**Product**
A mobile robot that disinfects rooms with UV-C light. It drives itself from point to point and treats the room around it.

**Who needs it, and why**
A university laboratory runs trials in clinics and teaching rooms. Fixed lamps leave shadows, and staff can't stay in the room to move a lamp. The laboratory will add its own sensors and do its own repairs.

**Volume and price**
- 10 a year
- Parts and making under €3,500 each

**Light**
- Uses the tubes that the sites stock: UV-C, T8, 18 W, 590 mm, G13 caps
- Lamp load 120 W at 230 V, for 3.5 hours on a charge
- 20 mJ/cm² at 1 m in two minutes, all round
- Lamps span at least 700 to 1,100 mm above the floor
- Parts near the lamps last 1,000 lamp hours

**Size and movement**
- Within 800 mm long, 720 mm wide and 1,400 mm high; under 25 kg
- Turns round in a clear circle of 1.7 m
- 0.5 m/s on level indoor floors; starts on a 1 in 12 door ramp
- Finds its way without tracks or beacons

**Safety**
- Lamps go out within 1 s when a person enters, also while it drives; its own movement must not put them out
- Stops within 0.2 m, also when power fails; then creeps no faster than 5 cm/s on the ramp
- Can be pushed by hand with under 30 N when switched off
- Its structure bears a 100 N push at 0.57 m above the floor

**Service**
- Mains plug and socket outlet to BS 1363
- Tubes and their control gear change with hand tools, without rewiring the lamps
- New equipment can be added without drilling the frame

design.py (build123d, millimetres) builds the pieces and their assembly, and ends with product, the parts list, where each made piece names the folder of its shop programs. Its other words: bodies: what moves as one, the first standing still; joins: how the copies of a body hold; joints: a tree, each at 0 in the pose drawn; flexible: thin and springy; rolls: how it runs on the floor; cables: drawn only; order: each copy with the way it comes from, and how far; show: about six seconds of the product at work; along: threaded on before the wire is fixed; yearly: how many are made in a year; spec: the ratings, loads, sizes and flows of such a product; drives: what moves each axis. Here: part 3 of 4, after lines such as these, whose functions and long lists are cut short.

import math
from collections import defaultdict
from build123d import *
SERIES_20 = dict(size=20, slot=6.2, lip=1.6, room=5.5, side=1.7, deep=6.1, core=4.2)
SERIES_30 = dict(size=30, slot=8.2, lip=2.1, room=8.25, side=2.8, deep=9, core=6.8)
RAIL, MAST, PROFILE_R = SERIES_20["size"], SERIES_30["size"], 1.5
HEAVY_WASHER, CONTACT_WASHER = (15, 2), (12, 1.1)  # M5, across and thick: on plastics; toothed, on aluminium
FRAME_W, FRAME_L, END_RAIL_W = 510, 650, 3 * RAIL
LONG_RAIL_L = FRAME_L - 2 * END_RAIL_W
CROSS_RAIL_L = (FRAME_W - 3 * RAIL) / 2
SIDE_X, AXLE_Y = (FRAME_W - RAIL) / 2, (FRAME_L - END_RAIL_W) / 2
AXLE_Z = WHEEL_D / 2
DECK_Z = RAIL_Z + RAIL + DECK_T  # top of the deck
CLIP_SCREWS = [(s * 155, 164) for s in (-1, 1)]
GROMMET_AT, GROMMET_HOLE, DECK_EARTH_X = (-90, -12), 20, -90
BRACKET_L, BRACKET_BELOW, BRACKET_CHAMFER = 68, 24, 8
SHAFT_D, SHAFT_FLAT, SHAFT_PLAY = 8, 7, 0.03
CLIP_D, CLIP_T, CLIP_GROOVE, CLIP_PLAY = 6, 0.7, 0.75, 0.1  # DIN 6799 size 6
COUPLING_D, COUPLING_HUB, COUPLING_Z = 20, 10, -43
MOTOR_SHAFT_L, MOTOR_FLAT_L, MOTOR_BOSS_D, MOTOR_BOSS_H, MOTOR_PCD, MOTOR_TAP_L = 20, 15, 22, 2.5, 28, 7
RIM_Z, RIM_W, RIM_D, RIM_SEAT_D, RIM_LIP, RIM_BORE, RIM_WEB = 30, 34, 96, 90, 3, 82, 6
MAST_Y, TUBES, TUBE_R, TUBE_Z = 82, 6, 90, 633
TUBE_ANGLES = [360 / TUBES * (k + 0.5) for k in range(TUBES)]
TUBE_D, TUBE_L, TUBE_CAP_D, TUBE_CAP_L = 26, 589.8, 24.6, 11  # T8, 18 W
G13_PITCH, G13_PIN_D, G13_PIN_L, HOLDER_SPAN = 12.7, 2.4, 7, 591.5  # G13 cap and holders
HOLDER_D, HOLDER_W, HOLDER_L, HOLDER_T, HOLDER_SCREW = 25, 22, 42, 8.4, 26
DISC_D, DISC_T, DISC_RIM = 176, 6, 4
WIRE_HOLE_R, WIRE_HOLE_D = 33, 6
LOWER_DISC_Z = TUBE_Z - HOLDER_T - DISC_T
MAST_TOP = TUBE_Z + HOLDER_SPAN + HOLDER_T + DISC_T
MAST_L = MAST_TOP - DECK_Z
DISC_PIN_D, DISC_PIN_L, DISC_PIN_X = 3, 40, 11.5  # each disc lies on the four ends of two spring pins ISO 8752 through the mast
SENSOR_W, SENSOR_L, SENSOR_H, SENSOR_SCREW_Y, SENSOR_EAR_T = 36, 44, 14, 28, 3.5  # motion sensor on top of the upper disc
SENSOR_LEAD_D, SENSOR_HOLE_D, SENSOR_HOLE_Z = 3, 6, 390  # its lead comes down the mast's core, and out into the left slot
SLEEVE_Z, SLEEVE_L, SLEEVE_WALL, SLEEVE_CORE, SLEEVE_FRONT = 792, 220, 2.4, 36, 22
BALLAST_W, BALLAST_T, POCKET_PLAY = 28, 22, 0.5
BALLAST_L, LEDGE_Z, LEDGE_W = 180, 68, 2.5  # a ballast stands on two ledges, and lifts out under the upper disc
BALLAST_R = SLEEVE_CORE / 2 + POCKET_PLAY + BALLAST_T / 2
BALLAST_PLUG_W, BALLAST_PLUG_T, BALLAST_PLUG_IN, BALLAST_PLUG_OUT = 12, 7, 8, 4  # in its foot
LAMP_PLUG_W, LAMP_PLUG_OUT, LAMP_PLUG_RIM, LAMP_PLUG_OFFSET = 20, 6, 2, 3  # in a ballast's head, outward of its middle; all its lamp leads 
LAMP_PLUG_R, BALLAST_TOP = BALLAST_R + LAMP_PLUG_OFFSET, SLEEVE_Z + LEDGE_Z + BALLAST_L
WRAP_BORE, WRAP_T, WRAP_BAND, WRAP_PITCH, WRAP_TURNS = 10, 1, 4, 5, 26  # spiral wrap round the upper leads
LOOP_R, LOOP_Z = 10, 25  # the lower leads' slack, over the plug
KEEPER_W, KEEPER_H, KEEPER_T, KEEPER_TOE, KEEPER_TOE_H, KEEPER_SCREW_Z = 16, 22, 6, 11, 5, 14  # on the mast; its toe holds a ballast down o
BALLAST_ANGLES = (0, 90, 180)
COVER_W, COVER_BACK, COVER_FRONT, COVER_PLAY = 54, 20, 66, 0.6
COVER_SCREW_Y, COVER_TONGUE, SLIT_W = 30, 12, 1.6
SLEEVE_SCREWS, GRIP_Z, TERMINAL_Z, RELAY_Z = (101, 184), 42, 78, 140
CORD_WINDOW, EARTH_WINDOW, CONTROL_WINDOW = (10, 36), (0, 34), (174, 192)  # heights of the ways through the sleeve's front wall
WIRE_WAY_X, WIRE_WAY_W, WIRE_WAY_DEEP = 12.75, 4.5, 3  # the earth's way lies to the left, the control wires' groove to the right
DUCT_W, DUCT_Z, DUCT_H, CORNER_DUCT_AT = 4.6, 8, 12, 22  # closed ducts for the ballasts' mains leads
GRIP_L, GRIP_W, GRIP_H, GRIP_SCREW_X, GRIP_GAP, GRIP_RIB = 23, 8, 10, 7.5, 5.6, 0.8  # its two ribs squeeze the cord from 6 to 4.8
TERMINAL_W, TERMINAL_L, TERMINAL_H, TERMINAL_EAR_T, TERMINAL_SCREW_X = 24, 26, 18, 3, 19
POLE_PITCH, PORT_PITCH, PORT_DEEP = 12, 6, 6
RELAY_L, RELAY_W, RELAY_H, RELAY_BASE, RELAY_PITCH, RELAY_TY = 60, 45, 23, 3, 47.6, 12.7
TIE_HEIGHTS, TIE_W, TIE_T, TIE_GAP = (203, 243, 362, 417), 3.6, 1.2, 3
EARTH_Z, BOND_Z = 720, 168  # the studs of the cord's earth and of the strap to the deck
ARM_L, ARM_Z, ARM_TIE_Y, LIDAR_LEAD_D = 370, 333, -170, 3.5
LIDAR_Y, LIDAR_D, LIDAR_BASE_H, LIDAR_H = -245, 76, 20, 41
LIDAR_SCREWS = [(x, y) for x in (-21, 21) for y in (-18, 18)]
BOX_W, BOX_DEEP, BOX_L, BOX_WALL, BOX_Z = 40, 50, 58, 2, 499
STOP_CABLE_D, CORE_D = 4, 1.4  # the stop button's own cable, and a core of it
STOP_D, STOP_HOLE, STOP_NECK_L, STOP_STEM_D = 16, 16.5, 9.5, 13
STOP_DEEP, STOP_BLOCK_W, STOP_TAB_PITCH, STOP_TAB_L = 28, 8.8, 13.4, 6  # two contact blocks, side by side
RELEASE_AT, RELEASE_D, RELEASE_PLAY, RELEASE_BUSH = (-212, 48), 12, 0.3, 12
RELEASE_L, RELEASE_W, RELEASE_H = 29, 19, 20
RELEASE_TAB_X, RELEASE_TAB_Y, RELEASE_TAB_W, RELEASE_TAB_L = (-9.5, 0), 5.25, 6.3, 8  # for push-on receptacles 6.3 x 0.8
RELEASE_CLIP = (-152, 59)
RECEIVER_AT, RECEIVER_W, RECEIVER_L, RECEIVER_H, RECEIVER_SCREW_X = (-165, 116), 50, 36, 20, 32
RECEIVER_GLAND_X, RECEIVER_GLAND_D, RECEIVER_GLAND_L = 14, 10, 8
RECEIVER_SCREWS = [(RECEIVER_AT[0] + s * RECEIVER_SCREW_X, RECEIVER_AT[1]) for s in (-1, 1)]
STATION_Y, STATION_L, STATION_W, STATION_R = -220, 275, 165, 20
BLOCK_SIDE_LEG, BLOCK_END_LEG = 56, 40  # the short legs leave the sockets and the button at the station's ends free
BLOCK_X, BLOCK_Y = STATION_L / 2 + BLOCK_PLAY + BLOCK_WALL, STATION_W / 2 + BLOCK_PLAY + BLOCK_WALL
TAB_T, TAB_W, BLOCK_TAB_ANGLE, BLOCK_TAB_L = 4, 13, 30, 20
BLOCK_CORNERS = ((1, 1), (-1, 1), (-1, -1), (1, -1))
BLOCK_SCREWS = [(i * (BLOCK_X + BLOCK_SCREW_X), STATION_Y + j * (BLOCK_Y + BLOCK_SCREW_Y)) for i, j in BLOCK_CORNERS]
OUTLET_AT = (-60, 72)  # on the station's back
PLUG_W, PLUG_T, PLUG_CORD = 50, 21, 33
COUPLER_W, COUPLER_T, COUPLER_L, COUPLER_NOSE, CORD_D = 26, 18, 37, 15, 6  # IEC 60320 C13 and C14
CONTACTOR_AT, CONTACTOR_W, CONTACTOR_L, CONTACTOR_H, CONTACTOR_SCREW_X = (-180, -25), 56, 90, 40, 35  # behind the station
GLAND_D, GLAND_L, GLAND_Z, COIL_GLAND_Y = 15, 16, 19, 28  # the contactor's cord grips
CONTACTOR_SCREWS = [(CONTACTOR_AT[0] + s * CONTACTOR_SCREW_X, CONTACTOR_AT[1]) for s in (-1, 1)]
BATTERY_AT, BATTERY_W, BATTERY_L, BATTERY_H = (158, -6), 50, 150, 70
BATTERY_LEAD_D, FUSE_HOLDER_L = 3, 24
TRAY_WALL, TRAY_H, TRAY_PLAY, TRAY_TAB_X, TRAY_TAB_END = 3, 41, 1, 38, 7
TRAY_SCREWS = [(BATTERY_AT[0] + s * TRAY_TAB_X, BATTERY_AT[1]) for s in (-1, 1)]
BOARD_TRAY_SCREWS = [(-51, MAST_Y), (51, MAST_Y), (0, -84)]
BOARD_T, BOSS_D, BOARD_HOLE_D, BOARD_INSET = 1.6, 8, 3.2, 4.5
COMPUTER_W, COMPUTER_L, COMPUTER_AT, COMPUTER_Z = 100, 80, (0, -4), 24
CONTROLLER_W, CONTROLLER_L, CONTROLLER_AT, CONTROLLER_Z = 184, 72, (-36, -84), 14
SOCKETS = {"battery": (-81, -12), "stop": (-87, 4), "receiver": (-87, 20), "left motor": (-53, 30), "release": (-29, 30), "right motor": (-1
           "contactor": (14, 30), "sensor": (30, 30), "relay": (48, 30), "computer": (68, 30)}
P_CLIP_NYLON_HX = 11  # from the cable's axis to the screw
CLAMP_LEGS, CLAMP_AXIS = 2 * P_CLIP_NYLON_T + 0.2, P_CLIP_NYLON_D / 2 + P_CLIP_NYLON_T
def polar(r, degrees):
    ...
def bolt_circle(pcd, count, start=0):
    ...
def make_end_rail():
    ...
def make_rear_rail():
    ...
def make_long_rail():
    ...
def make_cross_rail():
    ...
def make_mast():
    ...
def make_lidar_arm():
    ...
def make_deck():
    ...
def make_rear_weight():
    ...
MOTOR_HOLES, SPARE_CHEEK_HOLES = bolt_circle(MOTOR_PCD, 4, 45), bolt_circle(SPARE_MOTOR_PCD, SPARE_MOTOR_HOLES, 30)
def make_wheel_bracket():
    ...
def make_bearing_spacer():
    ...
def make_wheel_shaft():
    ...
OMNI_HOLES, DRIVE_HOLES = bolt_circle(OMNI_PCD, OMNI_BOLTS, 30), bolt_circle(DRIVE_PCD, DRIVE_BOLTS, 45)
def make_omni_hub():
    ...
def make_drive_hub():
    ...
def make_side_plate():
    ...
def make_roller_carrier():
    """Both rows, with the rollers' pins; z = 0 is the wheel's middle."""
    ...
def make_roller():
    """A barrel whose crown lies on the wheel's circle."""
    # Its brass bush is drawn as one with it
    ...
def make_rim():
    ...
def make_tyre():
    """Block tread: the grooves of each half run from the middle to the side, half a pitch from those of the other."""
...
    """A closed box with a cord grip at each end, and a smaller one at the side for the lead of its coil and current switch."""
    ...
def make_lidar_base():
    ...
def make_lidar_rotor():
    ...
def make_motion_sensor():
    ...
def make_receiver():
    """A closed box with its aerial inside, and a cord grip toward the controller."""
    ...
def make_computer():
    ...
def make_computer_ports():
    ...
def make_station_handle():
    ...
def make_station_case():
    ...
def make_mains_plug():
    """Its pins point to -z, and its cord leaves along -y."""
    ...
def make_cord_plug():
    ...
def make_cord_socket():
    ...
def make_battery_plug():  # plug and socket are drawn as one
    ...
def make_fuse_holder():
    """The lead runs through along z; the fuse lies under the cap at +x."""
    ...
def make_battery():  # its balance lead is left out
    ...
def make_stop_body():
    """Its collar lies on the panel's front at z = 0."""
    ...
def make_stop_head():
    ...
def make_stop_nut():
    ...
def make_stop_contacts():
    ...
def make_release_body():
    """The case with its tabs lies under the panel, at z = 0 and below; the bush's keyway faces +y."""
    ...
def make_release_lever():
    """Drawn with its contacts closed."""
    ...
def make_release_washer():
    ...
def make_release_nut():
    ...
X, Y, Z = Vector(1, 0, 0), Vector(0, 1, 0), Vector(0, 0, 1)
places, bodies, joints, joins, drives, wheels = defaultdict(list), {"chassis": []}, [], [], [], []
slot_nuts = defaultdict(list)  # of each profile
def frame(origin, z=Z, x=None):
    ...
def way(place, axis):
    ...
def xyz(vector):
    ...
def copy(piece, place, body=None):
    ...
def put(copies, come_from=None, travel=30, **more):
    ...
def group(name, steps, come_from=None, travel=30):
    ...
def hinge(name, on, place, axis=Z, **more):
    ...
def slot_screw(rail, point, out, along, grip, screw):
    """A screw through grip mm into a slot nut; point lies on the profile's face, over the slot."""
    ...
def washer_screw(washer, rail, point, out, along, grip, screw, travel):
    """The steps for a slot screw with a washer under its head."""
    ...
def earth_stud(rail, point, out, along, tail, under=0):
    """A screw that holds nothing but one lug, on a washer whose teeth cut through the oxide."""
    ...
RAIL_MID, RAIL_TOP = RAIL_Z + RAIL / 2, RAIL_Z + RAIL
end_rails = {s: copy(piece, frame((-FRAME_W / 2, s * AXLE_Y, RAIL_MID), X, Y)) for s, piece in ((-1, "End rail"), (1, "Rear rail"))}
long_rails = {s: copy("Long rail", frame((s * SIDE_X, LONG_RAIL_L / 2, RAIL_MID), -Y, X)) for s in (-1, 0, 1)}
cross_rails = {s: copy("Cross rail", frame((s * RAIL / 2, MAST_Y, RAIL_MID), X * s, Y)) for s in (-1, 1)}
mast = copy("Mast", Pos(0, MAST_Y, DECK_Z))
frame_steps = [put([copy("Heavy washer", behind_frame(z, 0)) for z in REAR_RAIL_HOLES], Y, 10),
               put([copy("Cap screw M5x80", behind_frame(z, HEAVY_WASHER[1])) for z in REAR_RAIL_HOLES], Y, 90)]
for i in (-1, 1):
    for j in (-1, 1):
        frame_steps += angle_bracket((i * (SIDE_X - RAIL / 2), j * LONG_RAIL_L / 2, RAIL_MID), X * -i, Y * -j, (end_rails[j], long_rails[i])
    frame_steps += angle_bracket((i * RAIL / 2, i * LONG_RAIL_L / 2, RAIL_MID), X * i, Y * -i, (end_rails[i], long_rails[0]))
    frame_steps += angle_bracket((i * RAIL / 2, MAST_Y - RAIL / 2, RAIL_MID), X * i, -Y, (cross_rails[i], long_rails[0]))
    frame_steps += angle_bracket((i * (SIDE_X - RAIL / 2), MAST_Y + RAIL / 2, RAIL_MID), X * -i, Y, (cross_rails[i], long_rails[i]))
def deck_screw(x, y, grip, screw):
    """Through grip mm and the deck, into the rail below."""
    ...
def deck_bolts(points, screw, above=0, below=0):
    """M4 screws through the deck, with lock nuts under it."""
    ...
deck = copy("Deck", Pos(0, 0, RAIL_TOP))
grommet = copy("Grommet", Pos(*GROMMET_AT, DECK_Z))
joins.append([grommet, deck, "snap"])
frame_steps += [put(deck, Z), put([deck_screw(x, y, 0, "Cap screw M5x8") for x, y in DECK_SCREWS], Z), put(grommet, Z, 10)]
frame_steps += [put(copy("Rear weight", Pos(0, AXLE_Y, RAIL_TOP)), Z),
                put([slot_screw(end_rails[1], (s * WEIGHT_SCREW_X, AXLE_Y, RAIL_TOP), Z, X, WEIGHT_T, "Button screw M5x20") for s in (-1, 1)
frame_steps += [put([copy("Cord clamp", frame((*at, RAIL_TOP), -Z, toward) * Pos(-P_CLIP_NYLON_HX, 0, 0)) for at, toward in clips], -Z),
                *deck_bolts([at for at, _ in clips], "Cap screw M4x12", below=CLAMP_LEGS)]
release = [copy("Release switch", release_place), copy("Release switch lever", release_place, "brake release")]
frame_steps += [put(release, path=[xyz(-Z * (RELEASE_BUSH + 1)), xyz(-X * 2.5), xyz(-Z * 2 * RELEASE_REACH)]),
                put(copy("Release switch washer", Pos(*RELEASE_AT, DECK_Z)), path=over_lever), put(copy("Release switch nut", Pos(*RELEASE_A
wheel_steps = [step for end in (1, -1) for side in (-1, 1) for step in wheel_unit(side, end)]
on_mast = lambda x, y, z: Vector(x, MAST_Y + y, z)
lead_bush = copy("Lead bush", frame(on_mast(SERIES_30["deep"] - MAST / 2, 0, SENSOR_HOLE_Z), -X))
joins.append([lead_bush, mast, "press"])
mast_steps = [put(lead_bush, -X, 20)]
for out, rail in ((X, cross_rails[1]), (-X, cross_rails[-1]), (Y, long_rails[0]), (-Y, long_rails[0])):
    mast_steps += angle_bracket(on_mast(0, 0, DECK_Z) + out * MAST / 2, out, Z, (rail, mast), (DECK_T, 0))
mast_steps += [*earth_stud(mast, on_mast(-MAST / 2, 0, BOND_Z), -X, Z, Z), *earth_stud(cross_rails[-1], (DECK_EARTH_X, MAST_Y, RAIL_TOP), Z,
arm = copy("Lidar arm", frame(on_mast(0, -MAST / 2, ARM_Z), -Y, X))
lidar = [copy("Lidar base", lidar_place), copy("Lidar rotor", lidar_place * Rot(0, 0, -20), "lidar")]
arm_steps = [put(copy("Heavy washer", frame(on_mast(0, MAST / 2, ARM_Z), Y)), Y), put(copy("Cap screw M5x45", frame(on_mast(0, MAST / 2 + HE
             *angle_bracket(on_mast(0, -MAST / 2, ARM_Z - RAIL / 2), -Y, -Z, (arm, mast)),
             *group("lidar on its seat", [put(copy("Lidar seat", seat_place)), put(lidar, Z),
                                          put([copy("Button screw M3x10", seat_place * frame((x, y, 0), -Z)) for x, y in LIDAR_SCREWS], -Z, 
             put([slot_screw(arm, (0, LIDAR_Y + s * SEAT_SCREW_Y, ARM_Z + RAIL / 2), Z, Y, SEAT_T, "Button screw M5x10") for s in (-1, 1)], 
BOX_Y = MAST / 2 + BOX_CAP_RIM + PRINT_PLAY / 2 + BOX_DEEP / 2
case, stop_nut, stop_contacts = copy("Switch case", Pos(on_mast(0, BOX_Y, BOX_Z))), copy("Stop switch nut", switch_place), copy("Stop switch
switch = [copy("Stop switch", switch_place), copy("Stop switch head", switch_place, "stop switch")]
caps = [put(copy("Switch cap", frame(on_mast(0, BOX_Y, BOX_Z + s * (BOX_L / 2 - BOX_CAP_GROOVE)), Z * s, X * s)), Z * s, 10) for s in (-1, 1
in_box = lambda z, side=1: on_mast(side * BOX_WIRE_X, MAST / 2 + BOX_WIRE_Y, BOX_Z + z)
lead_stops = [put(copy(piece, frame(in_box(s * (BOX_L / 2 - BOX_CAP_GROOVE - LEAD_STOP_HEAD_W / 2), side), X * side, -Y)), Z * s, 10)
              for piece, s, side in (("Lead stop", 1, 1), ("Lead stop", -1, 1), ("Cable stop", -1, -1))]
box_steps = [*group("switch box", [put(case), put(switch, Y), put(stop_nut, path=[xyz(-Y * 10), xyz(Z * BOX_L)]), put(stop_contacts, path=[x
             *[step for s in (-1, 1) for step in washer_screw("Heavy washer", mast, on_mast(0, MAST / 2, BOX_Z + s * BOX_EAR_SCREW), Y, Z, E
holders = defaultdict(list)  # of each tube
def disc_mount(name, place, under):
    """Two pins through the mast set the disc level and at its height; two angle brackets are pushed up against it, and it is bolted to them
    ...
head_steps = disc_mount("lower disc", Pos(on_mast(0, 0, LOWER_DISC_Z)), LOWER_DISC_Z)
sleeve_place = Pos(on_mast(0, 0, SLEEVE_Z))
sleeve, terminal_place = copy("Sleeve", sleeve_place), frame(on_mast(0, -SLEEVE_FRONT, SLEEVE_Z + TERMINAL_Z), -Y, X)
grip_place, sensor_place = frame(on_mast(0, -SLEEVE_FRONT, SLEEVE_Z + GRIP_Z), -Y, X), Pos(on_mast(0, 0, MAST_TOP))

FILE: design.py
strip = copy("Slot strip", Pos(on_mast(0, -MAST / 2, SLEEVE_Z - STRIP_L)))
joins.append([strip, mast, "snap"])
ballast_steps = []
# To change a ballast, its lamp plug is pulled and swung aside, and its keeper unscrewed; it then lifts out on the slack of its mains leads.
for angle in BALLAST_ANGLES:
    place, out = sleeve_place * Rot(0, 0, angle) * Pos(BALLAST_R, 0, LEDGE_Z), Vector(*polar(1, angle))
    ballast, plug, lamp_plug = copy("Ballast", place), copy("Ballast plug", place), copy("Lamp plug", place * LAMP_SOCKET)
    wrap, heel = copy("Spiral wrap", place * LAMP_SOCKET * Pos(0, 0, LAMP_PLUG_OUT)), on_mast(0, 0, BALLAST_TOP) + out * MAST / 2
    joins.extend([[plug, ballast, "press"], [lamp_plug, ballast, "press"]])  # a plug's sprung contacts and latch hold it
    joins.append([wrap, lamp_plug, "clamp"])
    ballast_steps += [{"group": ballast + " plugged", "steps": [put(ballast), put(plug, -Z, 15)]},
                      put(f"@{ballast} plugged", path=[xyz(Z * (SLEEVE_L - LEDGE_Z + BALLAST_PLUG_OUT + 2)), xyz(out * TUBE_R)]),
                      put(copy("Ballast keeper", frame(heel, Z, out)), Z, 15),
                      *washer_screw("Heavy washer", mast, heel + Z * KEEPER_SCREW_Z, out, Z, KEEPER_T, "Button screw M5x16", 25),
                      put(lamp_plug, Z, BALLAST_PLUG_IN + 2), put(wrap, in_place="wound")]
sleeve_seat = lambda z, more=0: (mast, on_mast(0, -MAST / 2, SLEEVE_Z + z), -Y, Z if z > SLEEVE_SCREWS[0] else -Z, SLEEVE_FRONT - MAST / 2 + more)
head_steps += [*earth_stud(mast, on_mast(-MAST / 2, 0, EARTH_Z), -X, Z, Z), put(sleeve, Z, MAST_TOP - SLEEVE_Z + 20),
               *[step for z in SLEEVE_SCREWS for step in washer_screw("Heavy washer", *sleeve_seat(z), "Button screw M5x16", 25)],
               put(strip, -Y, 10), put(copy("Cord grip", grip_place), -Y),
               put([copy("Tapping screw long", grip_place * Pos(s * GRIP_SCREW_X, 0, GRIP_H)) for s in (-1, 1)], -Y, 40),
               put(copy("Terminal block", terminal_place), -Y),
               put([copy("Tapping screw", terminal_place * Pos(s * TERMINAL_SCREW_X, 0, TERMINAL_EAR_T)) for s in (-1, 1)], -Y, 40),
               put(copy("Lamp relay", frame(on_mast(0, -SLEEVE_FRONT, SLEEVE_Z + RELAY_Z), -Y, -Z)), -Y),
               put([slot_screw(*sleeve_seat(RELAY_Z + s * RELAY_PITCH / 2, RELAY_BASE), "Cap screw M4x16") for s in (-1, 1)], -Y, 40),
               *disc_mount("upper disc", frame(on_mast(0, 0, MAST_TOP), -Z, X), MAST_TOP - DISC_T),
               put(copy("Motion sensor", sensor_place), Z),
               put([copy("Tapping screw", sensor_place * Pos(0, s * SENSOR_SCREW_Y, SENSOR_EAR_T)) for s in (-1, 1)], Z, 20),
               *ballast_steps, put(copy("Relay cover", sleeve_place), -Y, 50),
               *[put(copy("Tapping screw", frame(on_mast(0, -COVER_SCREW_Y, SLEEVE_Z + z), up)), up, 15) for z, up in ((-SLEEVE_WALL - COVER_PLAY, -Z), (SLEEVE_L + SLEEVE_WALL, Z))]]
tube_steps = []
for angle in TUBE_ANGLES:
    radial = Vector(*polar(1, angle))
    place = frame(on_mast(0, 0, TUBE_Z) + radial * TUBE_R, Z, radial)
    lamp_caps = [copy("Lamp cap", place), copy("Lamp cap", place * Pos(0, 0, TUBE_L) * Rot(180, 0, 0))]
    joins.extend([cap, holder, "snap"] for cap, holder in zip(lamp_caps, holders[angle]))  # after a quarter turn the pins click into the contacts
    tube_steps.append(put([copy("Lamp tube", place), *lamp_caps], radial, 40, turn={"at": xyz(place.position), "axis": xyz(Z), "angle": 90}))

# ---- What stands on the deck
board_steps = [put(copy("Board tray", Pos(0, 0, DECK_Z)), path=[xyz(Z * 50), xyz(-Y * 70)]), put([deck_screw(x, y, TAB_T, "Cap screw M4x12") for x, y in BOARD_TRAY_SCREWS], Z, 20)]
for pieces, (at, high, holes) in zip((("Computer", "Computer ports"), ("Controller board",)), BOARDS):
    place = Pos(*at, DECK_Z + high)
    board_steps += [put([copy(piece, place) for piece in pieces], Z), put([copy("Tapping screw", place * Pos(x, y, BOARD_T)) for x, y in holes], Z, 15)]
blocks = [copy("Corner block" if i == j else "Corner block mirrored", Pos(i * BLOCK_X, STATION_Y + j * BLOCK_Y, DECK_Z) * Rot(0, 0, 90 - 90 * j)) for i, j in BLOCK_CORNERS]
battery_tray, battery = copy("Battery tray", Pos(*BATTERY_AT, DECK_Z)), copy("Battery", Pos(*BATTERY_AT, DECK_Z + TRAY_WALL))
station = [copy(piece, Pos(0, STATION_Y, DECK_Z)) for piece in ("Power station", "Power station handle")]
outlet = Vector(OUTLET_AT[0], STATION_Y + STATION_W / 2, DECK_Z + OUTLET_AT[1])
mains_plug = copy("Mains plug", frame(outlet, Y, -X))
joins.extend([[battery, battery_tray, "rests"], [station[0], deck, "rests"]])
joins.append([*station, "press"])  # the handle comes screwed on
joins.append([mains_plug, station[0], "press"])  # the outlet's sprung contacts hold it
deck_steps = [put([*blocks[:2], battery_tray, copy("Lamp contactor", Pos(*CONTACTOR_AT, DECK_Z)), copy("Guard receiver", Pos(*RECEIVER_AT, DECK_Z))], Z),
              *deck_bolts(BLOCK_SCREWS[:2] + TRAY_SCREWS + CONTACTOR_SCREWS + RECEIVER_SCREWS, "Cap screw M4x14", above=TAB_T)]
# The station is charged in place; to be changed, it is lifted a little and drawn out under the lidar arm, once the two front blocks are off.
station_steps = [put(battery, Z, 50), put(station, path=[xyz(Z * 8), xyz(-Y * (STATION_W + 20))]), put(blocks[2:], -Y, BLOCK_END_LEG + 10),
                 put([deck_screw(x, y, TAB_T, "Cap screw M4x12") for x, y in BLOCK_SCREWS[2:]], Z, 20), put(mains_plug, Y, 28)]

BATTERY_PLUG = frame(on_mast(53, 18, 285), (0.2, 0.1, 1), (1, 0, -0.2))
CORD_COUPLER = frame((-20, 2, 242), (0, -0.48, 1), X)
FUSE_HOLDER = frame((146, 94, 171), (-1, 0.3, -0.2), (0.2, 0, -1))  # behind the battery
ties, arm_tie = [copy("Cable tie", Pos(on_mast(0, 0, z))) for z in TIE_HEIGHTS], copy("Arm tie", frame((0, ARM_TIE_Y, ARM_Z), Y, -Z))
joins.extend([*[[tie, mast, "tie"] for tie in ties], [arm_tie, arm, "tie"]])
cord_plug, cord_socket = copy("Cord plug", CORD_COUPLER, "cord coupler"), copy("Cord socket", CORD_COUPLER * Rot(180, 0, 0), "cord coupler")
joins.append([cord_plug, cord_socket, "press"])  # its sprung contacts hold it
for name, place in (("cord coupler", CORD_COUPLER), ("battery plug", BATTERY_PLUG), ("battery fuse", FUSE_HOLDER)):
    hinge(name, "chassis", place, way(place, Z), range=[-30, 30], slack=True)
wiring_steps = [put(copy("Battery plug", BATTERY_PLUG, "battery plug"), X), put(copy("Fuse holder", FUSE_HOLDER, "battery fuse"), Y),
                *group("mated coupler", [put(cord_socket), put(cord_plug, way(CORD_COUPLER, Z), 20)], -X), put([*ties, arm_tie], in_place="tied")]


def loaded(rail, along, length, come_from=None):
    """A profile is brought in with its nuts slid to their places, where their sprung balls keep them."""
    return group(rail + " with nuts", [put(rail), put(slot_nuts[rail], along, length)], come_from, 40)


# All set screws, and the screws into metal that have no lock nut or toothed washer, carry a nylon locking patch that their names leave out
order = [*loaded(long_rails[0], Y, LONG_RAIL_L), *[step for s in (-1, 1) for step in (*loaded(cross_rails[s], X, CROSS_RAIL_L, X * s), *loaded(long_rails[s], Y, LONG_RAIL_L, X * s))],
         *[step for s in (-1, 1) for step in loaded(end_rails[s], X, FRAME_W, Y * s)], *frame_steps, *deck_steps, *wheel_steps,
         *loaded(mast, Z, MAST_L, Z), *mast_steps, *board_steps, *box_steps, *head_steps, *loaded(arm, -Y, ARM_L, Z), *arm_steps, *station_steps, *wiring_steps, *tube_steps]


# ======== Wiring
def cable(d, finish, *points, start=None, end=None, first="chassis", last="chassis"):
    """A smooth run through points on the chassis; start and end give its way out of and into its terminals, first and last their bodies."""
    points = [Vector(p) for p in points]
    legs = [b - a for a, b in zip(points, points[1:])]
    ways = [Vector(start or legs[0]), *[a.normalized() * b.length + b.normalized() * a.length for a, b in zip(legs, legs[1:])], Vector(end or legs[-1])]
    on = [first, *["chassis"] * (len(points) - 2), last]
    return {"d": d, "finish": finish, "through": [[body, xyz(p), xyz(w.normalized())] for body, p, w in zip(on, points, ways)]}


def socket(name, above=8):
    return Vector(*CONTROLLER_AT, DECK_Z + CONTROLLER_Z + BOARD_T + above) + Vector(SOCKETS[name])


RED, BLACK, WHITE, EARTH = "#a01828 plastic", "black rubber", "#ece6d8 plastic", "#7fb000 plastic"
IN_LUG = CONTACT_WASHER[1] + 2.2  # from the metal to the wire in an earth lug
through_plug = lambda x, end: [(BATTERY_PLUG * Pos(x, 0, end * z)).position for z in (8, 21, 30)]
in_fuse = lambda z: (FUSE_HOLDER * Pos(0, 0, z)).position
in_coupler = lambda z: (CORD_COUPLER * Pos(0, 0, z)).position
stop_tab = lambda block, end: on_mast(block * STOP_BLOCK_W / 2, BOX_Y + BOX_DEEP / 2 - STOP_DEEP - STOP_TAB_L, BOX_Z + end * STOP_TAB_PITCH / 2)
release_tab = lambda x, pole: Vector(*RELEASE_AT, RAIL_TOP - RELEASE_H - RELEASE_TAB_L) + Vector(x, pole * RELEASE_TAB_Y)
at_receiver = lambda y: Vector(*RECEIVER_AT, DECK_Z + RECEIVER_H / 2) + Vector(RECEIVER_GLAND_X, -RECEIVER_L / 2 - y)
relay_terminal = lambda i, j: on_mast(i * RELAY_TY, -SLEEVE_FRONT - 19, SLEEVE_Z + RELAY_Z + j * RELAY_PITCH / 2)
port = lambda pole, k, out=-2: (terminal_place * Pos(pole * POLE_PITCH / 2, (k - 1.5) * PORT_PITCH, TERMINAL_H + out)).position  # pole 1 is live, -1 neutral; port 3 is the inlet
in_cover = lambda x, y, z: on_mast(x, y, SLEEVE_Z + z)
at_contactor = lambda x, y: Vector(*CONTACTOR_AT, DECK_Z + GLAND_Z) + Vector(x, y)
battery_end = lambda x: (BATTERY_AT[0] + x, BATTERY_AT[1] + BATTERY_L / 2 - 0.8, DECK_Z + 56)

IN_SLOT, CORD_IN_SLOT = MAST / 2 - 4.5, MAST / 2 - SERIES_30["deep"] + CORD_D / 2 + 0.1  # from the mast's axis
CORD_END = in_cover(0, -SLEEVE_FRONT - CORD_D / 2, GRIP_Z + GRIP_W)


STOP_CABLE_END, RELEASE_CABLE_END = in_box(-20, -1), Vector(RELEASE_AT[0] + 24, RELEASE_AT[1], 92)  # where their sheaths end


def down_the_mast(pin):
    """The drive supply, in the mast's rear slot and along the left of the computer to the controller's battery socket; pin 1 is plus, 0 minus."""
    x = 1.8 - 3.6 * pin
    return [*[on_mast(x, 13, z) for z in (275, 235, 200)], on_mast(x, 19, 186 - 5 * pin), on_mast(x - 15, 28, 172 - 6 * pin), on_mast(-40, 16, 168 - 5 * pin), on_mast(-52, -8, 168 - 5 * pin),
            (-84 + 2 * pin, 48, 163 - 4 * pin), (-112 + 4 * pin, 14, 164), (-116 + 4 * pin, -40, 174), *[socket("battery", z) + Vector(4 * pin - 2 + y / 8, y) for y, z in ((16, 36), (0, 20), (0, 8))]]


def down_the_left_slot(y):
    return [*[on_mast(-IN_SLOT, y, z) for z in (372, 360, 250, 240)], on_mast(-17, y, 224)]


def motor_cable(side, name):
    x, plug_y = GROMMET_AT[0] + 4 * side, AXLE_Y - side * MOTOR_PLUG[1]
    clip_x, clip_y, clip_z = side * (CLIP_SCREWS[1][0] - P_CLIP_NYLON_HX), CLIP_SCREWS[1][1], RAIL_TOP - CLAMP_AXIS
    plug_x = side * (FRAME_W / 2 - BRACKET_L + MOTOR_PLUG[2] - 2.5)
    up, down = socket(name, 20), Vector(x, GROMMET_AT[1], socket(name, 20).Z)
    crossing = [(-20, 40, 88), (110, 70, 88)] if side > 0 else [(-125, 50, 88)]
    return cable(CORD_D, BLACK, socket(name), up, (up + down) / 2 + Z * (up - down).length / 2, down, (x, GROMMET_AT[1], DECK_Z + 5), (x, GROMMET_AT[1], RAIL_TOP - 6),
                 (x + 10 * side, 10, 92), *crossing, (clip_x, 105, 95), (clip_x, clip_y - 20, clip_z), (clip_x, clip_y, clip_z), (clip_x, clip_y + 20, clip_z), (side * 110, 222, 92),
                 (side * 45, plug_y - 56, 70), (side * 16, plug_y - 27, AXLE_Z), (side * 44, plug_y, AXLE_Z), (plug_x, plug_y, AXLE_Z), start=Z, end=X * side)


def release_cables():
    """From the controller, through the grommet and a clip under the deck, to the brake release; there each core has its own tab."""
    up = socket("release", 12)
    down, clip = Vector(GROMMET_AT[0], GROMMET_AT[1] - 5.5, up.Z), Vector(RELEASE_CLIP[0], RELEASE_CLIP[1] - P_CLIP_NYLON_HX, RAIL_TOP - CLAMP_AXIS)
    runs = [cable(CORD_D, BLACK, socket("release"), up, (up + down) / 2 + Z * (up - down).length / 2, down, (down.X, down.Y, DECK_Z + 5), (down.X, down.Y, RAIL_TOP - 6),
                  (-99, -13, 94), (-116, 8, 94), (-125, 37, 112), clip + X * 7, clip, clip - X * 7, (-177, clip.Y, 107), RELEASE_CABLE_END, start=Z, end=(-1, 0, -2))]
    for x, drop in zip(RELEASE_TAB_X, (18, 12)):
        for pole in (-1, 1):
            tab, start = release_tab(x, pole), RELEASE_CABLE_END + Vector((drop - 15) / 3, pole, 0)
            runs.append(cable(2, BLACK, start, Vector((start.X + tab.X) / 2 - 2, tab.Y, tab.Z - drop), tab, start=(-1, 0, -2), end=Z))
    return runs


def stop_core(block, end):
    """One core of the stop button's cable, soldered to a tab of its own and sleeved."""
    tab, start = stop_tab(block, end), STOP_CABLE_END + Vector(block, -end) * CORE_D / 2
    return cable(CORE_D, BLACK, start, (start + tab) / 2 + Vector(0, -4, 2), tab, start=Z, end=Y)


def control_wire(side, finish):
    """From the controller to the relay's input: under the ties on the mast's front, through the lower disc, and up the sleeve's groove, apart from the mains."""
    plug, end, face, x = socket("relay") + X * 1.25 * side, relay_terminal(side, 1), -MAST / 2 - TIE_GAP / 2, WIRE_WAY_X + 1.1 * side
    hole = Vector(*polar(WIRE_HOLE_R, 300)) + X * 1.2 * side
    return cable(2, finish, plug, plug + Vector(side, 12, 22), (3 + 3 * side, 20, 180), on_mast(11 * side, -32, 175), on_mast(12 * side, -19, 187),
                 *[on_mast(12 * side, face, z) for z in (199, 207, 240, 420, 440, 500)], on_mast(12 * side, face - 2, 540),
                 *[on_mast(hole.X, hole.Y, LOWER_DISC_Z + z) for z in (-10, 0, 12)], on_mast(18 + 2 * side, -30, 720),
                 *[in_cover(x, face, z) for z in (-22, -10, 10, CONTROL_WINDOW[0] - 10, CONTROL_WINDOW[0])], in_cover(x, -23, 186), in_cover(x - 6 + 6 * side, -36, 190),
                 end + Vector(0, -3, 14), end + Z * 4, start=Z, end=-Z)


def ballast_feed(k, pole):
    """From its own port, through a duct, to a coil of slack under ballast k and into its plug."""
    angle, side, duct_z, entry, turn = [(0, 1, 14, 180, -1), (90, -1, 11, 135, -1), (180, -1, 17, 0, 1)][k]
    pair, middle, lane = Vector(0.8, 0, 1.1) * pole, in_cover(*polar(BALLAST_R, angle), 0), (-48, -57, -50)[k]
    duct = [in_cover(side * DUCT_X, y, z) for y, z in ((lane, 44), (lane + 7, duct_z + 5), (-28, duct_z), (-14, duct_z))]
    if angle == 90:
        duct += [in_cover(x, y, duct_z) for x, y in ((-26, -5), (-33, 3), (-31, 13), (-CORNER_DUCT_AT, CORNER_DUCT_AT), (-14, 30))]
    coil = [middle + Vector(*polar(8.5, entry + turn * 90 * n), duct_z + 1.6 * n) for n in range(16)]
    foot = [middle + Vector(*polar(r, entry + turn * a), LEDGE_Z - z) for r, a, z in ((7, 0, 22), (3, 70, 15), (0, 0, 7), (0, 0, BALLAST_PLUG_OUT))]
    start = port(pole, k)
    return cable(2, WHITE, start, port(pole, k, 2), Vector(start.X, MAST_Y + lane - 1, start.Z - 8), *[p + pair for p in duct + coil + foot], start=-Y, end=Z)


def lamp_cables(angle, lamps):
    """From a ballast's lamp plug to each end of its two tubes. The upper leads rise in the spiral wrap; the lower ones make a loop of slack, and pass the sleeve in the mast's slot."""
    # A sheathed twin lead is drawn as one
    at = lambda r, a, z: on_mast(*polar(r, a), z)
    beside = lambda r, across, z: at(r, angle, z) + Vector(*polar(across, angle + 90))
    plug_top, inner, behind = BALLAST_TOP + LAMP_PLUG_OUT, TUBE_R - HOLDER_L, (MAST + BALLAST_R * 2 - BALLAST_T) / 4
    low, high, wrap_end = TUBE_Z - HOLDER_T / 2, TUBE_Z + HOLDER_SPAN + HOLDER_T / 2, plug_top + WRAP_TURNS * WRAP_PITCH + WRAP_BAND
    arch = [(behind + LOOP_R + r, 10.5, LOOP_Z + z) for r, z in bolt_circle(2 * LOOP_R, 8)[:5]]
    loop = [(LAMP_PLUG_R, 9, LAMP_PLUG_OUT), *arch, *[(behind, across, z) for across, z in ((10.5, 20), (10.5, 10), (10, 1), (6.3, -7), (2.7, -15))], (15.8, 2, -21), (13.2, 1.8, -28), (IN_SLOT, 1.7, -44)]
    runs = []
    for lamp, side in zip(lamps, (-1, 1)):
        out = Vector(*polar(1, lamp))
        runs += [cable(3, WHITE, *[beside(r, across * side, BALLAST_TOP + z) for r, across, z in loop], *[beside(IN_SLOT, 1.7 * side, SLEEVE_Z + z) for z in (190, 10, -2)],
                       beside(20, 2 * side, SLEEVE_Z - 22), at(BALLAST_R + 4, (angle + 10 * side + lamp) / 2, (SLEEVE_Z + low) / 2), at(BALLAST_R + 2, lamp, low + 24), at(inner, lamp, low), start=Z, end=out),
                 cable(3, WHITE, *[beside(LAMP_PLUG_R, 1.7 * side, z) for z in (plug_top, wrap_end - 10, wrap_end)],
                       at(LAMP_PLUG_R, (angle + 3 * lamp) / 4, high - 26), at(inner - 12, lamp, high - 6), at(inner, lamp, high), start=Z, end=out)]
    return runs


# Rails: 22.2 V from the battery (5 Ah), through a 10 A fuse at its terminal and the XT60 plug, which is the isolator, to the controller's 7.5 A fuse: 5.5 A at most.
#        Its plus lead is one uncut length from the XT60 plug to the controller; the switch box only holds it.
#        22.2 V, 0.12 A from the controller's 0.5 A fuse, then through the stop switch: the coils of two motor relays and of the lamp contactor, the guard receiver and the motion sensor.
#        5 V, 3 A from the controller's step-down converter: its microcontroller and buzzer, both encoders, the computer (2 A) and, by USB, the lidar (0.5 A).
#        230 V from the power station (600 W, floating), through the plug's 3 A fuse, both poles of the contactor, the cord coupler, the lamp relay and the terminal block to three ballasts: 0.55 A.
# Earth: through the contactor's box and the cord to a stud on the mast, and by a strap from a second stud to a third on deck and frame.
# Each drive motor: a DRV8871 bridge on the controller, limited to 2.4 A, behind a relay that at rest parts it from the bridge and brakes it through 4.7 ohm; its six-core cable carries the encoder too.
# Brake release: by a four-core cable, one pole lies between each motor and its relay. Thrown, it parts the motor from brake and bridge alike, with or without power: the robot can be pushed, and cannot drive.
# Lamp relay: a microcontroller output, by the red and the white wire up the mast. Lidar and its motor: the computer, by the USB lead along the arm.
# Stop switch: by a four-core cable of its own, in the mast's left slot. One contact cuts the coils' supply; the other, at 5 V, switches their transistors off.
#        Either drops both motor relays and the contactor; the microcontroller reads both, and refuses a start once they have disagreed. The computer stays on.
# Guard receiver: by a three-core lead, its contact lies in series with the contactor's coil. It is closed only while the room guard sends that all is clear, so the robot's own travel leaves the lamps lit.
# The room guard, an infrared person detector with a door contact, runs on cells and stands inside the room's door, off the robot; it is left out
# Motion sensor: a microcontroller input, by the three-core lead down the mast's core. It is heeded while the encoders stand: before each start and at each waypoint, for corners that the guard cannot see.
# Contactor: by a four-core lead, for its coil and for its current switch, which tells the controller of lamps that burn unbidden.
# The coils also drop 0.2 s after the microcontroller stops pulsing; after any drop it waits for a new start over Wi-Fi, and sounds the buzzer before it lights the lamps.
# Within the ring of tubes each lead is in PTFE against the ultraviolet, but for the white cord, which lies behind the slot strip.
# A cable of several cores is drawn as one up to its socket, and the small plugs and receptacles on its ends are left out
cables = [
    cable(BATTERY_LEAD_D, RED, battery_end(12), (167, 82, 176.5), in_fuse(-FUSE_HOLDER_L / 2), in_fuse(-4), start=Y, last="battery fuse"),
    cable(BATTERY_LEAD_D, RED, in_fuse(4), in_fuse(FUSE_HOLDER_L / 2 + 4), (90, 112, 158), (42, 116, 158), on_mast(22, 28, 190), on_mast(34, 20, 228), *through_plug(3.6, -1)[::-1], first="battery fuse", last="battery plug"),
    cable(BATTERY_LEAD_D, BLACK, battery_end(-12), (138, 83, 174), (120, 93, 158), (92, 116, 141), (40, 120, 142), on_mast(17, 30, 185), on_mast(28, 21, 230), *through_plug(-3.6, -1)[::-1], start=Y, last="battery plug"),
    cable(BATTERY_LEAD_D, RED, *through_plug(3.6, 1), on_mast(65, 26, 400), on_mast(63, 28, 480), on_mast(44, 26, 540), on_mast(25, 24, 558), *[in_box(z) for z in (46, 34, 23, -22, -38, -54)],
          on_mast(20, 28, 395), on_mast(16, 30, 350), on_mast(0, 23, 312), *down_the_mast(1), end=-Z, first="battery plug"),
    cable(BATTERY_LEAD_D, BLACK, *through_plug(-3.6, 1), on_mast(48, 24, 340), on_mast(24, 30, 346), on_mast(7, 27, 316), *down_the_mast(0), end=-Z, first="battery plug"),
    cable(STOP_CABLE_D, BLACK, STOP_CABLE_END, *[in_box(z, -1) for z in (-38, -54)], on_mast(-20, 18, 412), on_mast(-20, 5, 392), on_mast(-16, 2, 380), on_mast(-12, 2, 366), on_mast(-IN_SLOT, 2, 350), *down_the_left_slot(2)[2:],
          on_mast(-42, -6, 208), (-92, 44, 200), (-122, -10, 190), *[socket("stop", z) + Y * y for y, z in ((14, 38), (0, 20), (0, 8))], end=-Z),
    *[stop_core(block, end) for block in (-1, 1) for end in (-1, 1)],
    cable(SENSOR_LEAD_D, BLACK, at_receiver(0), at_receiver(RECEIVER_GLAND_L), at_receiver(RECEIVER_GLAND_L + 6), (-138, 56, 134), (-130, 20, 133), (-129, -8, 134), (-128, -30, 152),
          *[socket("receiver", z) + Y * y for y, z in ((22, 28), (12, 32), (3, 27), (0, 18), (0, 8))], start=-Y, end=-Z),
    *release_cables(),
    cable(SENSOR_LEAD_D, BLACK, on_mast(0, 0, MAST_TOP + 2),
          *[on_mast(x, 0, SENSOR_HOLE_Z + z) for x, z in ((0, 40), (0, 30), (1.8, 9), (0.6, 4.3), (-2.7, 1), (-7.5, -1), (-10.8, -4.3), (-12, -9))],
          *down_the_left_slot(-1.7), on_mast(-24, -12, 208), (-13, 48, 194), (-9, 10, 184), (-7, -34, 180), socket("sensor", 20), socket("sensor"), end=-Z),
    cable(4, BLACK, *[at_contactor(CONTACTOR_W / 2 + x, COIL_GLAND_Y) for x in (0, GLAND_L + 2)], (-116, 6, 146), (-84, 22, 160), (-52, 4, 196), (-30, -38, 190), socket("contactor", 22), socket("contactor"), start=X, end=-Z),
    motor_cable(-1, "left motor"), motor_cable(1, "right motor"),
    cable(4, BLACK, socket("computer"), socket("computer", 36) + Vector(4, 12, 0), (COMPUTER_W / 2 - 5, -22, 178), (COMPUTER_W / 2 - 5, -16, DECK_Z + COMPUTER_Z + BOARD_T + 8), start=Z, end=-Z),
    control_wire(-1, RED), control_wire(1, WHITE),
    cable(LIDAR_LEAD_D, BLACK, (-24, LIDAR_Y - 29.5, ARM_Z + 22), (-30, -302, ARM_Z + 8), (-16, -322, ARM_Z - 12), (14, -316, ARM_Z - 20), (30, -270, ARM_Z - 16), (18, -215, ARM_Z - 8),
          *[((RAIL + LIDAR_LEAD_D) / 2, ARM_TIE_Y + y, ARM_Z - 5) for y in (-8, 0, 8)], (14, -140, ARM_Z + 2), (14, -112, ARM_Z + 22), (14, -78, ARM_Z + 4), (16, -92, ARM_Z - 34), (18, -132, ARM_Z - 36), (19, -142, ARM_Z - 10), (19, -110, ARM_Z + 2), (18, -72, ARM_Z - 14), (8, -62, 265),
          (-26, -48, 222), (-62, -12, 200), (-74, -4, 172), (-60, COMPUTER_AT[1], 158.6), (-46, COMPUTER_AT[1], 158.6), start=(-0.6, -0.8, 0), end=X),
    cable(CORD_D, BLACK, outlet + Vector(0, PLUG_T / 2, -PLUG_CORD), *[(x, outlet.Y + PLUG_T / 2, DECK_Z + GLAND_Z) for x in (-80, -100, -130, -150)],
          *[at_contactor(0, -CONTACTOR_L / 2 - y) for y in (GLAND_L + 11, GLAND_L, 0)], start=-Z, end=Y),
    cable(CORD_D, BLACK, *[at_contactor(0, CONTACTOR_L / 2 + y) for y in (0, GLAND_L)], (-174, 56, 146), (-140, 70, 166), (-88, 56, 186), (-44, 50, 183),
          in_coupler(-56), in_coupler(-COUPLER_L), in_coupler(-COUPLER_L / 2), start=Y, last="cord coupler"),
    cable(CORD_D, WHITE, in_coupler(COUPLER_L / 2), in_coupler(42), (-22, -30, 320), (-24, -14, 356), (-26, 22, 380), (-28, 58, 378), (-30, 74, 345), (-32, 56, 305), (-42, 14, 284), (-42, -34, 298), (-36, -50, 342),
          (-28, -30, 382), (-18, 8, 399), (-6, 42, 396), on_mast(0, -17, 404), *[on_mast(0, -CORD_IN_SLOT, z) for z in (435, 445, SLEEVE_Z - 6, SLEEVE_Z + 4)], in_cover(0, -17, 20),
          CORD_END - Z * 14, CORD_END - Z * 8, CORD_END, end=Z, first="cord coupler"),
    cable(2, WHITE, CORD_END - X * 1.5, in_cover(-10, -31, 60), in_cover(-16, -36, 76), in_cover(-14, -41, 100), relay_terminal(-1, -1) - Z * 4, start=Z, end=Z),
    cable(2, WHITE, relay_terminal(1, -1) - Z * 4, in_cover(11, -45, 102), port(1, 3, 8) + Z * 6, port(1, 3), start=-Z, end=Y),
    cable(2, WHITE, CORD_END + X * 1.5, in_cover(1, -34, 59), in_cover(0, -44, 66), in_cover(0, -52, 80), port(-1, 3, 8) + X * 2, port(-1, 3), start=Z, end=Y),
    cable(2, EARTH, *[on_mast(-MAST / 2 - IN_LUG, 0, EARTH_Z + z) for z in (12, 22)], in_cover(-18, -14, -28), *[in_cover(-WIRE_WAY_X, -17.5, z) for z in (-8, 4, 16)],
          in_cover(-15, -27, 36), in_cover(-15, -28, 52), in_cover(-7, -25, 58), CORD_END, end=-Z),
    cable(2, EARTH, *[on_mast(-MAST / 2 - IN_LUG, 0, BOND_Z + z) for z in (12, 18)], on_mast(-30, 0, 198), on_mast(-52, 0, 192), on_mast(-61, 0, 168), on_mast(-61, 0, 141),
          *[on_mast(DECK_EARTH_X + x, 0, DECK_Z + IN_LUG) for x in (18, 12)], start=Z, end=-X),
    *[ballast_feed(k, pole) for k in range(len(BALLAST_ANGLES)) for pole in (-1, 1)],
    *[run for angle, lamps in zip(BALLAST_ANGLES, ((-30, 30), (90, 150), (210, 270))) for run in lamp_cables(angle, lamps)],
]

if __name__ == "__main__":
    def copies(piece, shape):
        return [place * shape for place in places[piece]]

    assembly = Compound(children=[
        *copies("End rail", make_end_rail()),  # End rail
        *copies("Rear rail", make_rear_rail()),  # Rear rail
        *copies("Long rail", make_long_rail()),  # Long rail
        *copies("Cross rail", make_cross_rail()),  # Cross rail
        *copies("Deck", make_deck()),  # Deck
        *copies("Mast", make_mast()),  # Mast
        *copies("Lidar arm", make_lidar_arm()),  # Lidar arm
        *copies("Rear weight", make_rear_weight()),  # Rear weight
        *copies("Wheel bracket", make_wheel_bracket()),  # Wheel bracket
        *copies("Wheel shaft", make_wheel_shaft()),  # Wheel shaft
        *copies("Bearing spacer", make_bearing_spacer()),  # Bearing spacer
        *copies("Omni hub", make_omni_hub()),  # Omni hub
        *copies("Side plate", make_side_plate()),  # Side plate
        *copies("Roller carrier", make_roller_carrier()),  # Roller carrier
        *copies("Roller", make_roller()),  # Roller
        *copies("Drive hub", make_drive_hub()),  # Drive hub
        *copies("Rim", make_rim()),  # Rim
        *copies("Tyre", make_tyre()),  # Tyre
        *copies("Wheel cap", make_wheel_cap()),  # Wheel cap
        *copies("Lamp disc", make_lamp_disc()),  # Lamp disc
        *copies("Sleeve", make_sleeve()),  # Sleeve
        *copies("Relay cover", make_relay_cover()),  # Relay cover
        *copies("Ballast keeper", make_ballast_keeper()),  # Ballast keeper
        *copies("Cord grip", make_cord_grip()),  # Cord grip
        *copies("Lidar seat", make_lidar_seat()),  # Lidar seat
        *copies("Corner block", make_corner_block()),  # Corner block
        *copies("Corner block mirrored", make_mirrored_block()),  # Corner block mirrored
        *copies("Battery tray", make_battery_tray()),  # Battery tray
        *copies("Board tray", make_board_tray()),  # Board tray
        *copies("Switch case", make_switch_case()),  # Switch case
        *copies("Switch cap", make_switch_cap()),  # Switch cap
        *copies("Controller board", make_controller_board()),  # Controller board
        *copies("Bearing outer ring", make_bearing_outer()),  # Bearing outer ring
        *copies("Bearing inner ring", make_bearing_inner()),  # Bearing inner ring
        *copies("Coupling hub", make_coupling_hub()),  # Coupling hub
        *copies("Coupling spider", make_coupling_spider()),  # Coupling spider
        *copies("Gearbox", make_gearbox()),  # Gearbox
        *copies("Motor", make_motor()),  # Motor
        *copies("Motor shaft", make_motor_shaft()),  # Motor shaft
        *copies("Lamp tube", make_lamp_glass()),  # Lamp tube
        *copies("Lamp cap", make_lamp_cap()),  # Lamp cap
        *copies("Lampholder", make_lampholder()),  # Lampholder
        *copies("Ballast", make_ballast()),  # Ballast
        *copies("Ballast plug", make_ballast_plug()),  # Ballast plug
        *copies("Lamp plug", make_lamp_plug()),  # Lamp plug
        *copies("Spiral wrap", make_spiral_wrap()),  # Spiral wrap
        *copies("Lamp relay", make_relay()),  # Lamp relay
        *copies("Lamp contactor", make_contactor()),  # Lamp contactor
        *copies("Terminal block", make_terminal_block()),  # Terminal block
        *copies("Lidar base", make_lidar_base()),  # Lidar base
        *copies("Lidar rotor", make_lidar_rotor()),  # Lidar rotor
        *copies("Motion sensor", make_motion_sensor()),  # Motion sensor
        *copies("Guard receiver", make_receiver()),  # Guard receiver
        *copies("Computer", make_computer()),  # Computer
        *copies("Computer ports", make_computer_ports()),  # Computer ports
        *copies("Power station", make_station_case()),  # Power station
        *copies("Power station handle", make_station_handle()),  # Power station handle
        *copies("Mains plug", make_mains_plug()),  # Mains plug
        *copies("Cord plug", make_cord_plug()),  # Cord plug
        *copies("Cord socket", make_cord_socket()),  # Cord socket
        *copies("Battery", make_battery()),  # Battery
        *copies("Battery plug", make_battery_plug()),  # Battery plug
        *copies("Fuse holder", make_fuse_holder()),  # Fuse holder
        *copies("Stop switch", make_stop_body()),  # Stop switch
        *copies("Stop switch head", make_stop_head()),  # Stop switch head
        *copies("Stop switch nut", make_stop_nut()),  # Stop switch nut
        *copies("Stop switch contacts", make_stop_contacts()),  # Stop switch contacts
        *copies("Release switch", make_release_body()),  # Release switch
        *copies("Release switch lever", make_release_lever()),  # Release switch lever
        *copies("Release switch washer", make_release_washer()),  # Release switch washer
        *copies("Release switch nut", make_release_nut()),  # Release switch nut
        *copies("Earth lug", make_earth_lug()),  # Earth lug
        *copies("Grommet", make_grommet()),  # Grommet
        *copies("Lead bush", make_lead_bush()),  # Lead bush
        *copies("Cord clamp", make_p_clip_nylon_band()),  # Cord clamp
        *copies("Cable tie", make_cable_tie(MAST, TIE_GAP)),  # Cable tie
        *copies("Arm tie", make_cable_tie(RAIL, LIDAR_LEAD_D)),  # Arm tie
        *copies("Lead stop", make_lead_stop(BATTERY_LEAD_D)),  # Lead stop
        *copies("Cable stop", make_lead_stop(STOP_CABLE_D)),  # Cable stop
        *copies("Angle bracket", make_angle_bracket()),  # Angle bracket
        *copies("Slot strip", make_slot_strip()),  # Slot strip
        *copies("Disc pin", make_disc_pin()),  # Disc pin
        *copies("E-clip", make_e_clip()),  # E-clip
        *copies("Heavy washer", make_washer(*HEAVY_WASHER)),  # Heavy washer
        *copies("Contact washer", make_washer(*CONTACT_WASHER)),  # Contact washer
        *copies("Slot nut 20 M4", make_slot_nut(SERIES_20, 4)),  # Slot nut 20 M4
        *copies("Slot nut 20 M5", make_slot_nut(SERIES_20, 5)),  # Slot nut 20 M5
        *copies("Slot nut 30 M4", make_slot_nut(SERIES_30, 4)),  # Slot nut 30 M4
        *copies("Slot nut 30 M5", make_slot_nut(SERIES_30, 5)),  # Slot nut 30 M5
        *copies("Lock nut M4", make_lock_nut(4)),  # Lock nut M4
        *copies("Lock nut M5", make_lock_nut(5)),  # Lock nut M5
        *copies("Cap screw M3x12", make_cap_screw(3, 12)),  # Cap screw M3x12
        *copies("Cap screw M4x10", make_cap_screw(4, 10)),  # Cap screw M4x10
        *copies("Cap screw M4x12", make_cap_screw(4, 12)),  # Cap screw M4x12
        *copies("Cap screw M4x14", make_cap_screw(4, 14)),  # Cap screw M4x14
        *copies("Cap screw M4x16", make_cap_screw(4, 16)),  # Cap screw M4x16
        *copies("Cap screw M4x45", make_cap_screw(4, 45)),  # Cap screw M4x45
        *copies("Cap screw M5x8", make_cap_screw(5, 8)),  # Cap screw M5x8
        *copies("Cap screw M5x12", make_cap_screw(5, 12)),  # Cap screw M5x12
        *copies("Cap screw M5x45", make_cap_screw(5, 45)),  # Cap screw M5x45
        *copies("Cap screw M5x80", make_cap_screw(5, 80)),  # Cap screw M5x80
        *copies("Button screw M3x10", make_button_screw(3, 10)),  # Button screw M3x10
        *copies("Button screw M3x12", make_button_screw(3, 12)),  # Button screw M3x12
        *copies("Button screw M5x8", make_button_screw(5, 8)),  # Button screw M5x8

        *copies("Button screw M5x10", make_button_screw(5, 10)),  # Button screw M5x10
        *copies("Button screw M5x12", make_button_screw(5, 12)),  # Button screw M5x12
        *copies("Button screw M5x16", make_button_screw(5, 16)),  # Button screw M5x16
        *copies("Button screw M5x20", make_button_screw(5, 20)),  # Button screw M5x20
        *copies("Button screw M5x25", make_button_screw(5, 25)),  # Button screw M5x25
        *copies("Set screw M4x6", make_set_screw(4, 6)),  # Set screw M4x6
        *copies("Tapping screw", make_tapping_screw(9.5)),  # Tapping screw
        *copies("Tapping screw long", make_tapping_screw(16)),  # Tapping screw long
    ])

MADE = {
    **{rail: ("aluminium 6063-T6", "aluminium") for rail in ("End rail", "Rear rail", "Long rail", "Cross rail", "Mast")},
    "Lidar arm": ("aluminium 6063-T6", "#15171b anodised"), "Deck": ("aluminium 5052-H32", "aluminium"),
    "Rear weight": ("mild steel S235", "zinc steel"),
    "Wheel bracket": ("aluminium 6061-T6", "aluminium"), "Wheel shaft": ("alloy steel 42CrMo4", "blackened steel"), "Bearing spacer": ("stainless steel 303", "steel"),
    "Omni hub": ("aluminium 6061-T6", "aluminium"), "Drive hub": ("aluminium 6061-T6", "aluminium"), "Lamp disc": ("ASA", "#4fd07a plastic"),
    "Sleeve": ("ABS V0", "#4fd07a paint"), "Relay cover": ("ABS V0", "#4fd07a paint"),  # they house the mains parts; the paint keeps the ultraviolet off them
    "Ballast keeper": ("ASA", "white plastic"), "Cord grip": ("ABS V0", "white plastic"), "Lidar seat": ("PETG", "white plastic"),
    **{cradle: ("PETG", "#e8730c plastic") for cradle in ("Corner block", "Corner block mirrored", "Battery tray", "Board tray")},
    "Switch case": ("aluminium 6063-T6", "aluminium"), "Switch cap": ("PETG", "grey plastic"), "Controller board": ("FR4", "green plastic"),
}
STANDARDS = {"Cap screw": "ISO4762", "Button screw": "ISO7380", "Set screw": "ISO4026", "Lock nut": "ISO10511"}
BEARING, COUPLING = "flanged ball bearing F698ZZ 8 x 19 x 6", "jaw coupling 20 x 30 with preloaded spider, bores 8 and 8, 5 N m"
GEARMOTOR = "planetary gear motor 36 mm, 24 V, 110 rpm, 1.5 N m, encoder"
LAMP, LIDAR = "UV-C germicidal lamp, T8 tube, G13, 590 mm, 18 W", "360 degree laser scanner (lidar) with brushless motor, USB 5 V 2.5 W"
COMPUTER = "single-board computer 100 x 80 with heat sink and Wi-Fi, 5 V 10 W"
STATION = "portable power station 500 Wh, 230 V 600 W inverter, with fuse, battery management and thermistor"
SWITCH = "emergency stop button 16 mm, 30 mm head, twist release, 2 NC, 30 V DC 2 A"
TOGGLE = "two-pole on-off toggle switch, 12 mm bush with locating washer and nut, push-on tabs, 10 A 30 V DC"
OMNI_WHEEL = "omni wheel 125 mm, two rows of 11 rubber rollers on brass bushes, bore 24, six holes 4.5 on 46, 25 kg"
DRIVE_WHEEL = "robot wheel 125 x 36, rubber tyre on an aluminium rim with cap, bore 16, four M4 on 29, 40 kg"


def tapped(d, start, end):
    return {"male": False, "d": d, "pitch": PITCH[d], "from": list(start), "to": list(end)}


def unit(bought, material, finish, grams, **more):
    return {"bought": bought, "material": material, "finish": finish, "grams": grams, **more}


def slot_nut(size, d, grams):
    _, _, _, thick, _, _, rib_h, _ = SLOT_NUTS[size]
    return unit(f"T-slot nut for profile {size}, slot {6 if size == RAIL else 8}, M{d}, drop-in with sprung ball, steel", "mild steel", "zinc steel", grams,
                threads=[tapped(d, (0, 0, rib_h), (0, 0, -thick))])


product = {
    "name": "UV-C disinfection mobile robot",
    "yearly": 10,
    "pieces": {
        **{name: {"folder": name.lower().replace(" ", "_"), "material": material, "finish": finish} for name, (material, finish) in MADE.items()},
        **{name: {"bought": f"{standard} {name.split()[-1]}", "finish": "zinc steel"} for kind, standard in STANDARDS.items() for name in places if name.startswith(kind)},
        "Tapping screw": {"bought": "TAPPING 2.9x9.5"},
        "Tapping screw long": {"bought": "TAPPING 2.9x16"},
        "E-clip": {"bought": f"DIN6799 {CLIP_D}", "flexible": True},
        "Disc pin": unit(f"slotted spring pin ISO 8752 {DISC_PIN_D} x {DISC_PIN_L}, heavy duty, 6.32 kN", "spring steel", "oiled spring steel", 1.3, flexible=True),
        "Slot nut 20 M4": slot_nut(RAIL, 4, 3.4), "Slot nut 20 M5": slot_nut(RAIL, 5, 3.1),
        "Slot nut 30 M4": slot_nut(MAST, 4, 11), "Slot nut 30 M5": slot_nut(MAST, 5, 10.7),
        "Slot strip": unit(f"snap-in cover strip for slot 8, aluminium, {STRIP_L:.0f} long", "aluminium", "aluminium", 5.5, flexible=True),
        "Roller carrier": unit(OMNI_WHEEL, "PA6", "black plastic", 215),
        "Side plate": unit(OMNI_WHEEL, "aluminium", "aluminium", 28),
        "Roller": unit(OMNI_WHEEL, "rubber NR", "#303030 rubber", 8.5),
        "Rim": unit(DRIVE_WHEEL, "aluminium", "aluminium", 187, threads=[tapped(4, (x, y, RIM_W - RIM_WEB), (x, y, RIM_W)) for x, y in DRIVE_HOLES]),
        "Tyre": unit(DRIVE_WHEEL, "rubber NR", "black rubber", 216),
        "Wheel cap": unit(DRIVE_WHEEL, "ABS", "#e8730c plastic", 2.5),
        "Heavy washer": unit("heavy washer DIN 7349, 5.3 x 15 x 2, hardened", "steel C45", "zinc steel", 2.4),
        "Contact washer": unit("toothed contact washer NF E 25-511, M5, 12 x 1.1", "spring steel", "zinc steel", 0.8),  # drawn flat and without its teeth
        "Angle bracket": unit("die-cast angle bracket 28 x 28 x 20 for slotted profile", "aluminium", "#8d8b86 aluminium", 12),
        "Bearing outer ring": unit(BEARING, "bearing steel", "steel", 6.3),
        "Bearing inner ring": unit(BEARING, "bearing steel", "steel", 2.1),
        "Coupling hub": unit(COUPLING, "aluminium", "aluminium", 8, threads=[tapped(4, (COUPLING_D / 2, 0, COUPLING_HUB), (SHAFT_D / 2, 0, COUPLING_HUB))]),
        "Coupling spider": unit(COUPLING, "polyurethane", "red plastic", 2),
        "Gearbox": unit(GEARMOTOR, "steel and zinc", "steel", 182, threads=[tapped(3, (x, y, 0), (x, y, -MOTOR_TAP_L)) for x, y in MOTOR_HOLES]),
        "Motor": unit(GEARMOTOR, "zinc steel", "grey zinc steel", 227),
        "Motor shaft": unit(GEARMOTOR, "steel C45", "steel", 11),
        "Lamp tube": unit(LAMP, "glass", "white plastic", 62),
        "Lamp cap": unit(LAMP, "aluminium", "aluminium", 5),
        "Lampholder": unit("G13 lampholder with sprung contacts, peg and screw fixing, 250 V 2 A", "PC V0", "white plastic", 8, threads=[tapped(3, (-HOLDER_SCREW, 0, 0), (-HOLDER_SCREW, 0, 7))]),
        "Ballast": unit("electronic ballast for two 18 W T8 tubes, 230 V 40 W, insulated case, with sockets for mains and lamps", "PC V0", "black plastic", 160),
        "Lamp relay": unit("solid state relay 10 A, 24 to 380 V AC, control 3 to 32 V DC", "white plastic, potted", "white plastic", 103),
        "Ballast plug": unit("keyed two-pole plug with latch, 250 V 3 A", "PA6 V0", "white plastic", 2),
        "Lamp plug": unit("keyed eight-pole plug with latch and boot, 600 V 3 A", "PA6 V0", "white plastic", 4),
        "Spiral wrap": unit(f"spiral wrap, PTFE, bore {WRAP_BORE}, {WRAP_TURNS * WRAP_PITCH + WRAP_BAND} long", "PTFE", "white plastic", 8, flexible=True),
        "Guard receiver": unit("wireless interlock receiver 868 MHz, sold with its room guard, 12 to 28 V DC 0.5 W, contact 1 A that opens within 0.5 s on alarm or loss of link or supply",
                               "ABS", "grey plastic", 45),
        "Lamp contactor": unit("enclosed two-pole contactor 250 V 16 A, coil 24 V DC 1 W, with current switch, earth terminal and cord grips", "PC-ABS V0", "grey plastic", 190),
        "Terminal block": unit("push-in distribution block, 2 poles of 4 ports, 2.5 mm2, 450 V, 24 A", "PA6 V0", "white plastic", 18),
        "Motion sensor": unit("microwave motion sensor 5.8 GHz, 360 degrees, 8 m, 12 to 28 V DC 0.5 W, contact 1 A that opens on motion or loss of supply", "ASA", "white plastic", 22),
        "Lidar base": unit(LIDAR, "PC-ABS", "black plastic", 120, threads=[tapped(3, (x, y, 0), (x, y, 6)) for x, y in LIDAR_SCREWS]),
        "Lidar rotor": unit(LIDAR, "PC-ABS", "#222226 plastic", 70),
        "Computer": unit(COMPUTER, "FR4", "#1c201c plastic", 115),
        "Computer ports": unit(COMPUTER, "steel", "nickel", 25),
        "Power station": unit(STATION, "PC-ABS V0", "#19191b plastic", 5800),
        "Power station handle": unit(STATION, "PC-ABS", "#8f9398 paint", 200),
        "Mains plug": unit("moulded mains plug BS 1363 with earth and 3 A fuse, 250 V", "PVC", "black plastic", 55),
        "Cord plug": unit("moulded IEC C14 cord plug, 250 V 10 A", "PVC", "black plastic", 20),
        "Cord socket": unit("moulded IEC C13 cord socket, 250 V 10 A", "PVC", "black plastic", 25),
        "Battery": unit("lithium polymer pack 6S 22.2 V 5 Ah with protection board and thermistor", "lithium polymer", "#1b3575 plastic", 780),
        "Battery plug": unit("XT60 plug and socket, mated, 30 A", "PA6", "#e0b020 plastic", 8),
        "Fuse holder": unit("in-line holder with mini blade fuse 10 A, 32 V", "PVC", "black plastic", 9),
        "Stop switch": unit(SWITCH, "pa6", "black plastic", 5, threads=[{"male": True, "d": STOP_D, "pitch": 1, "from": [0, 0, -STOP_NECK_L], "to": [0, 0, -0.5]}]),
        "Stop switch head": unit(SWITCH, "pa6", "red plastic", 6),
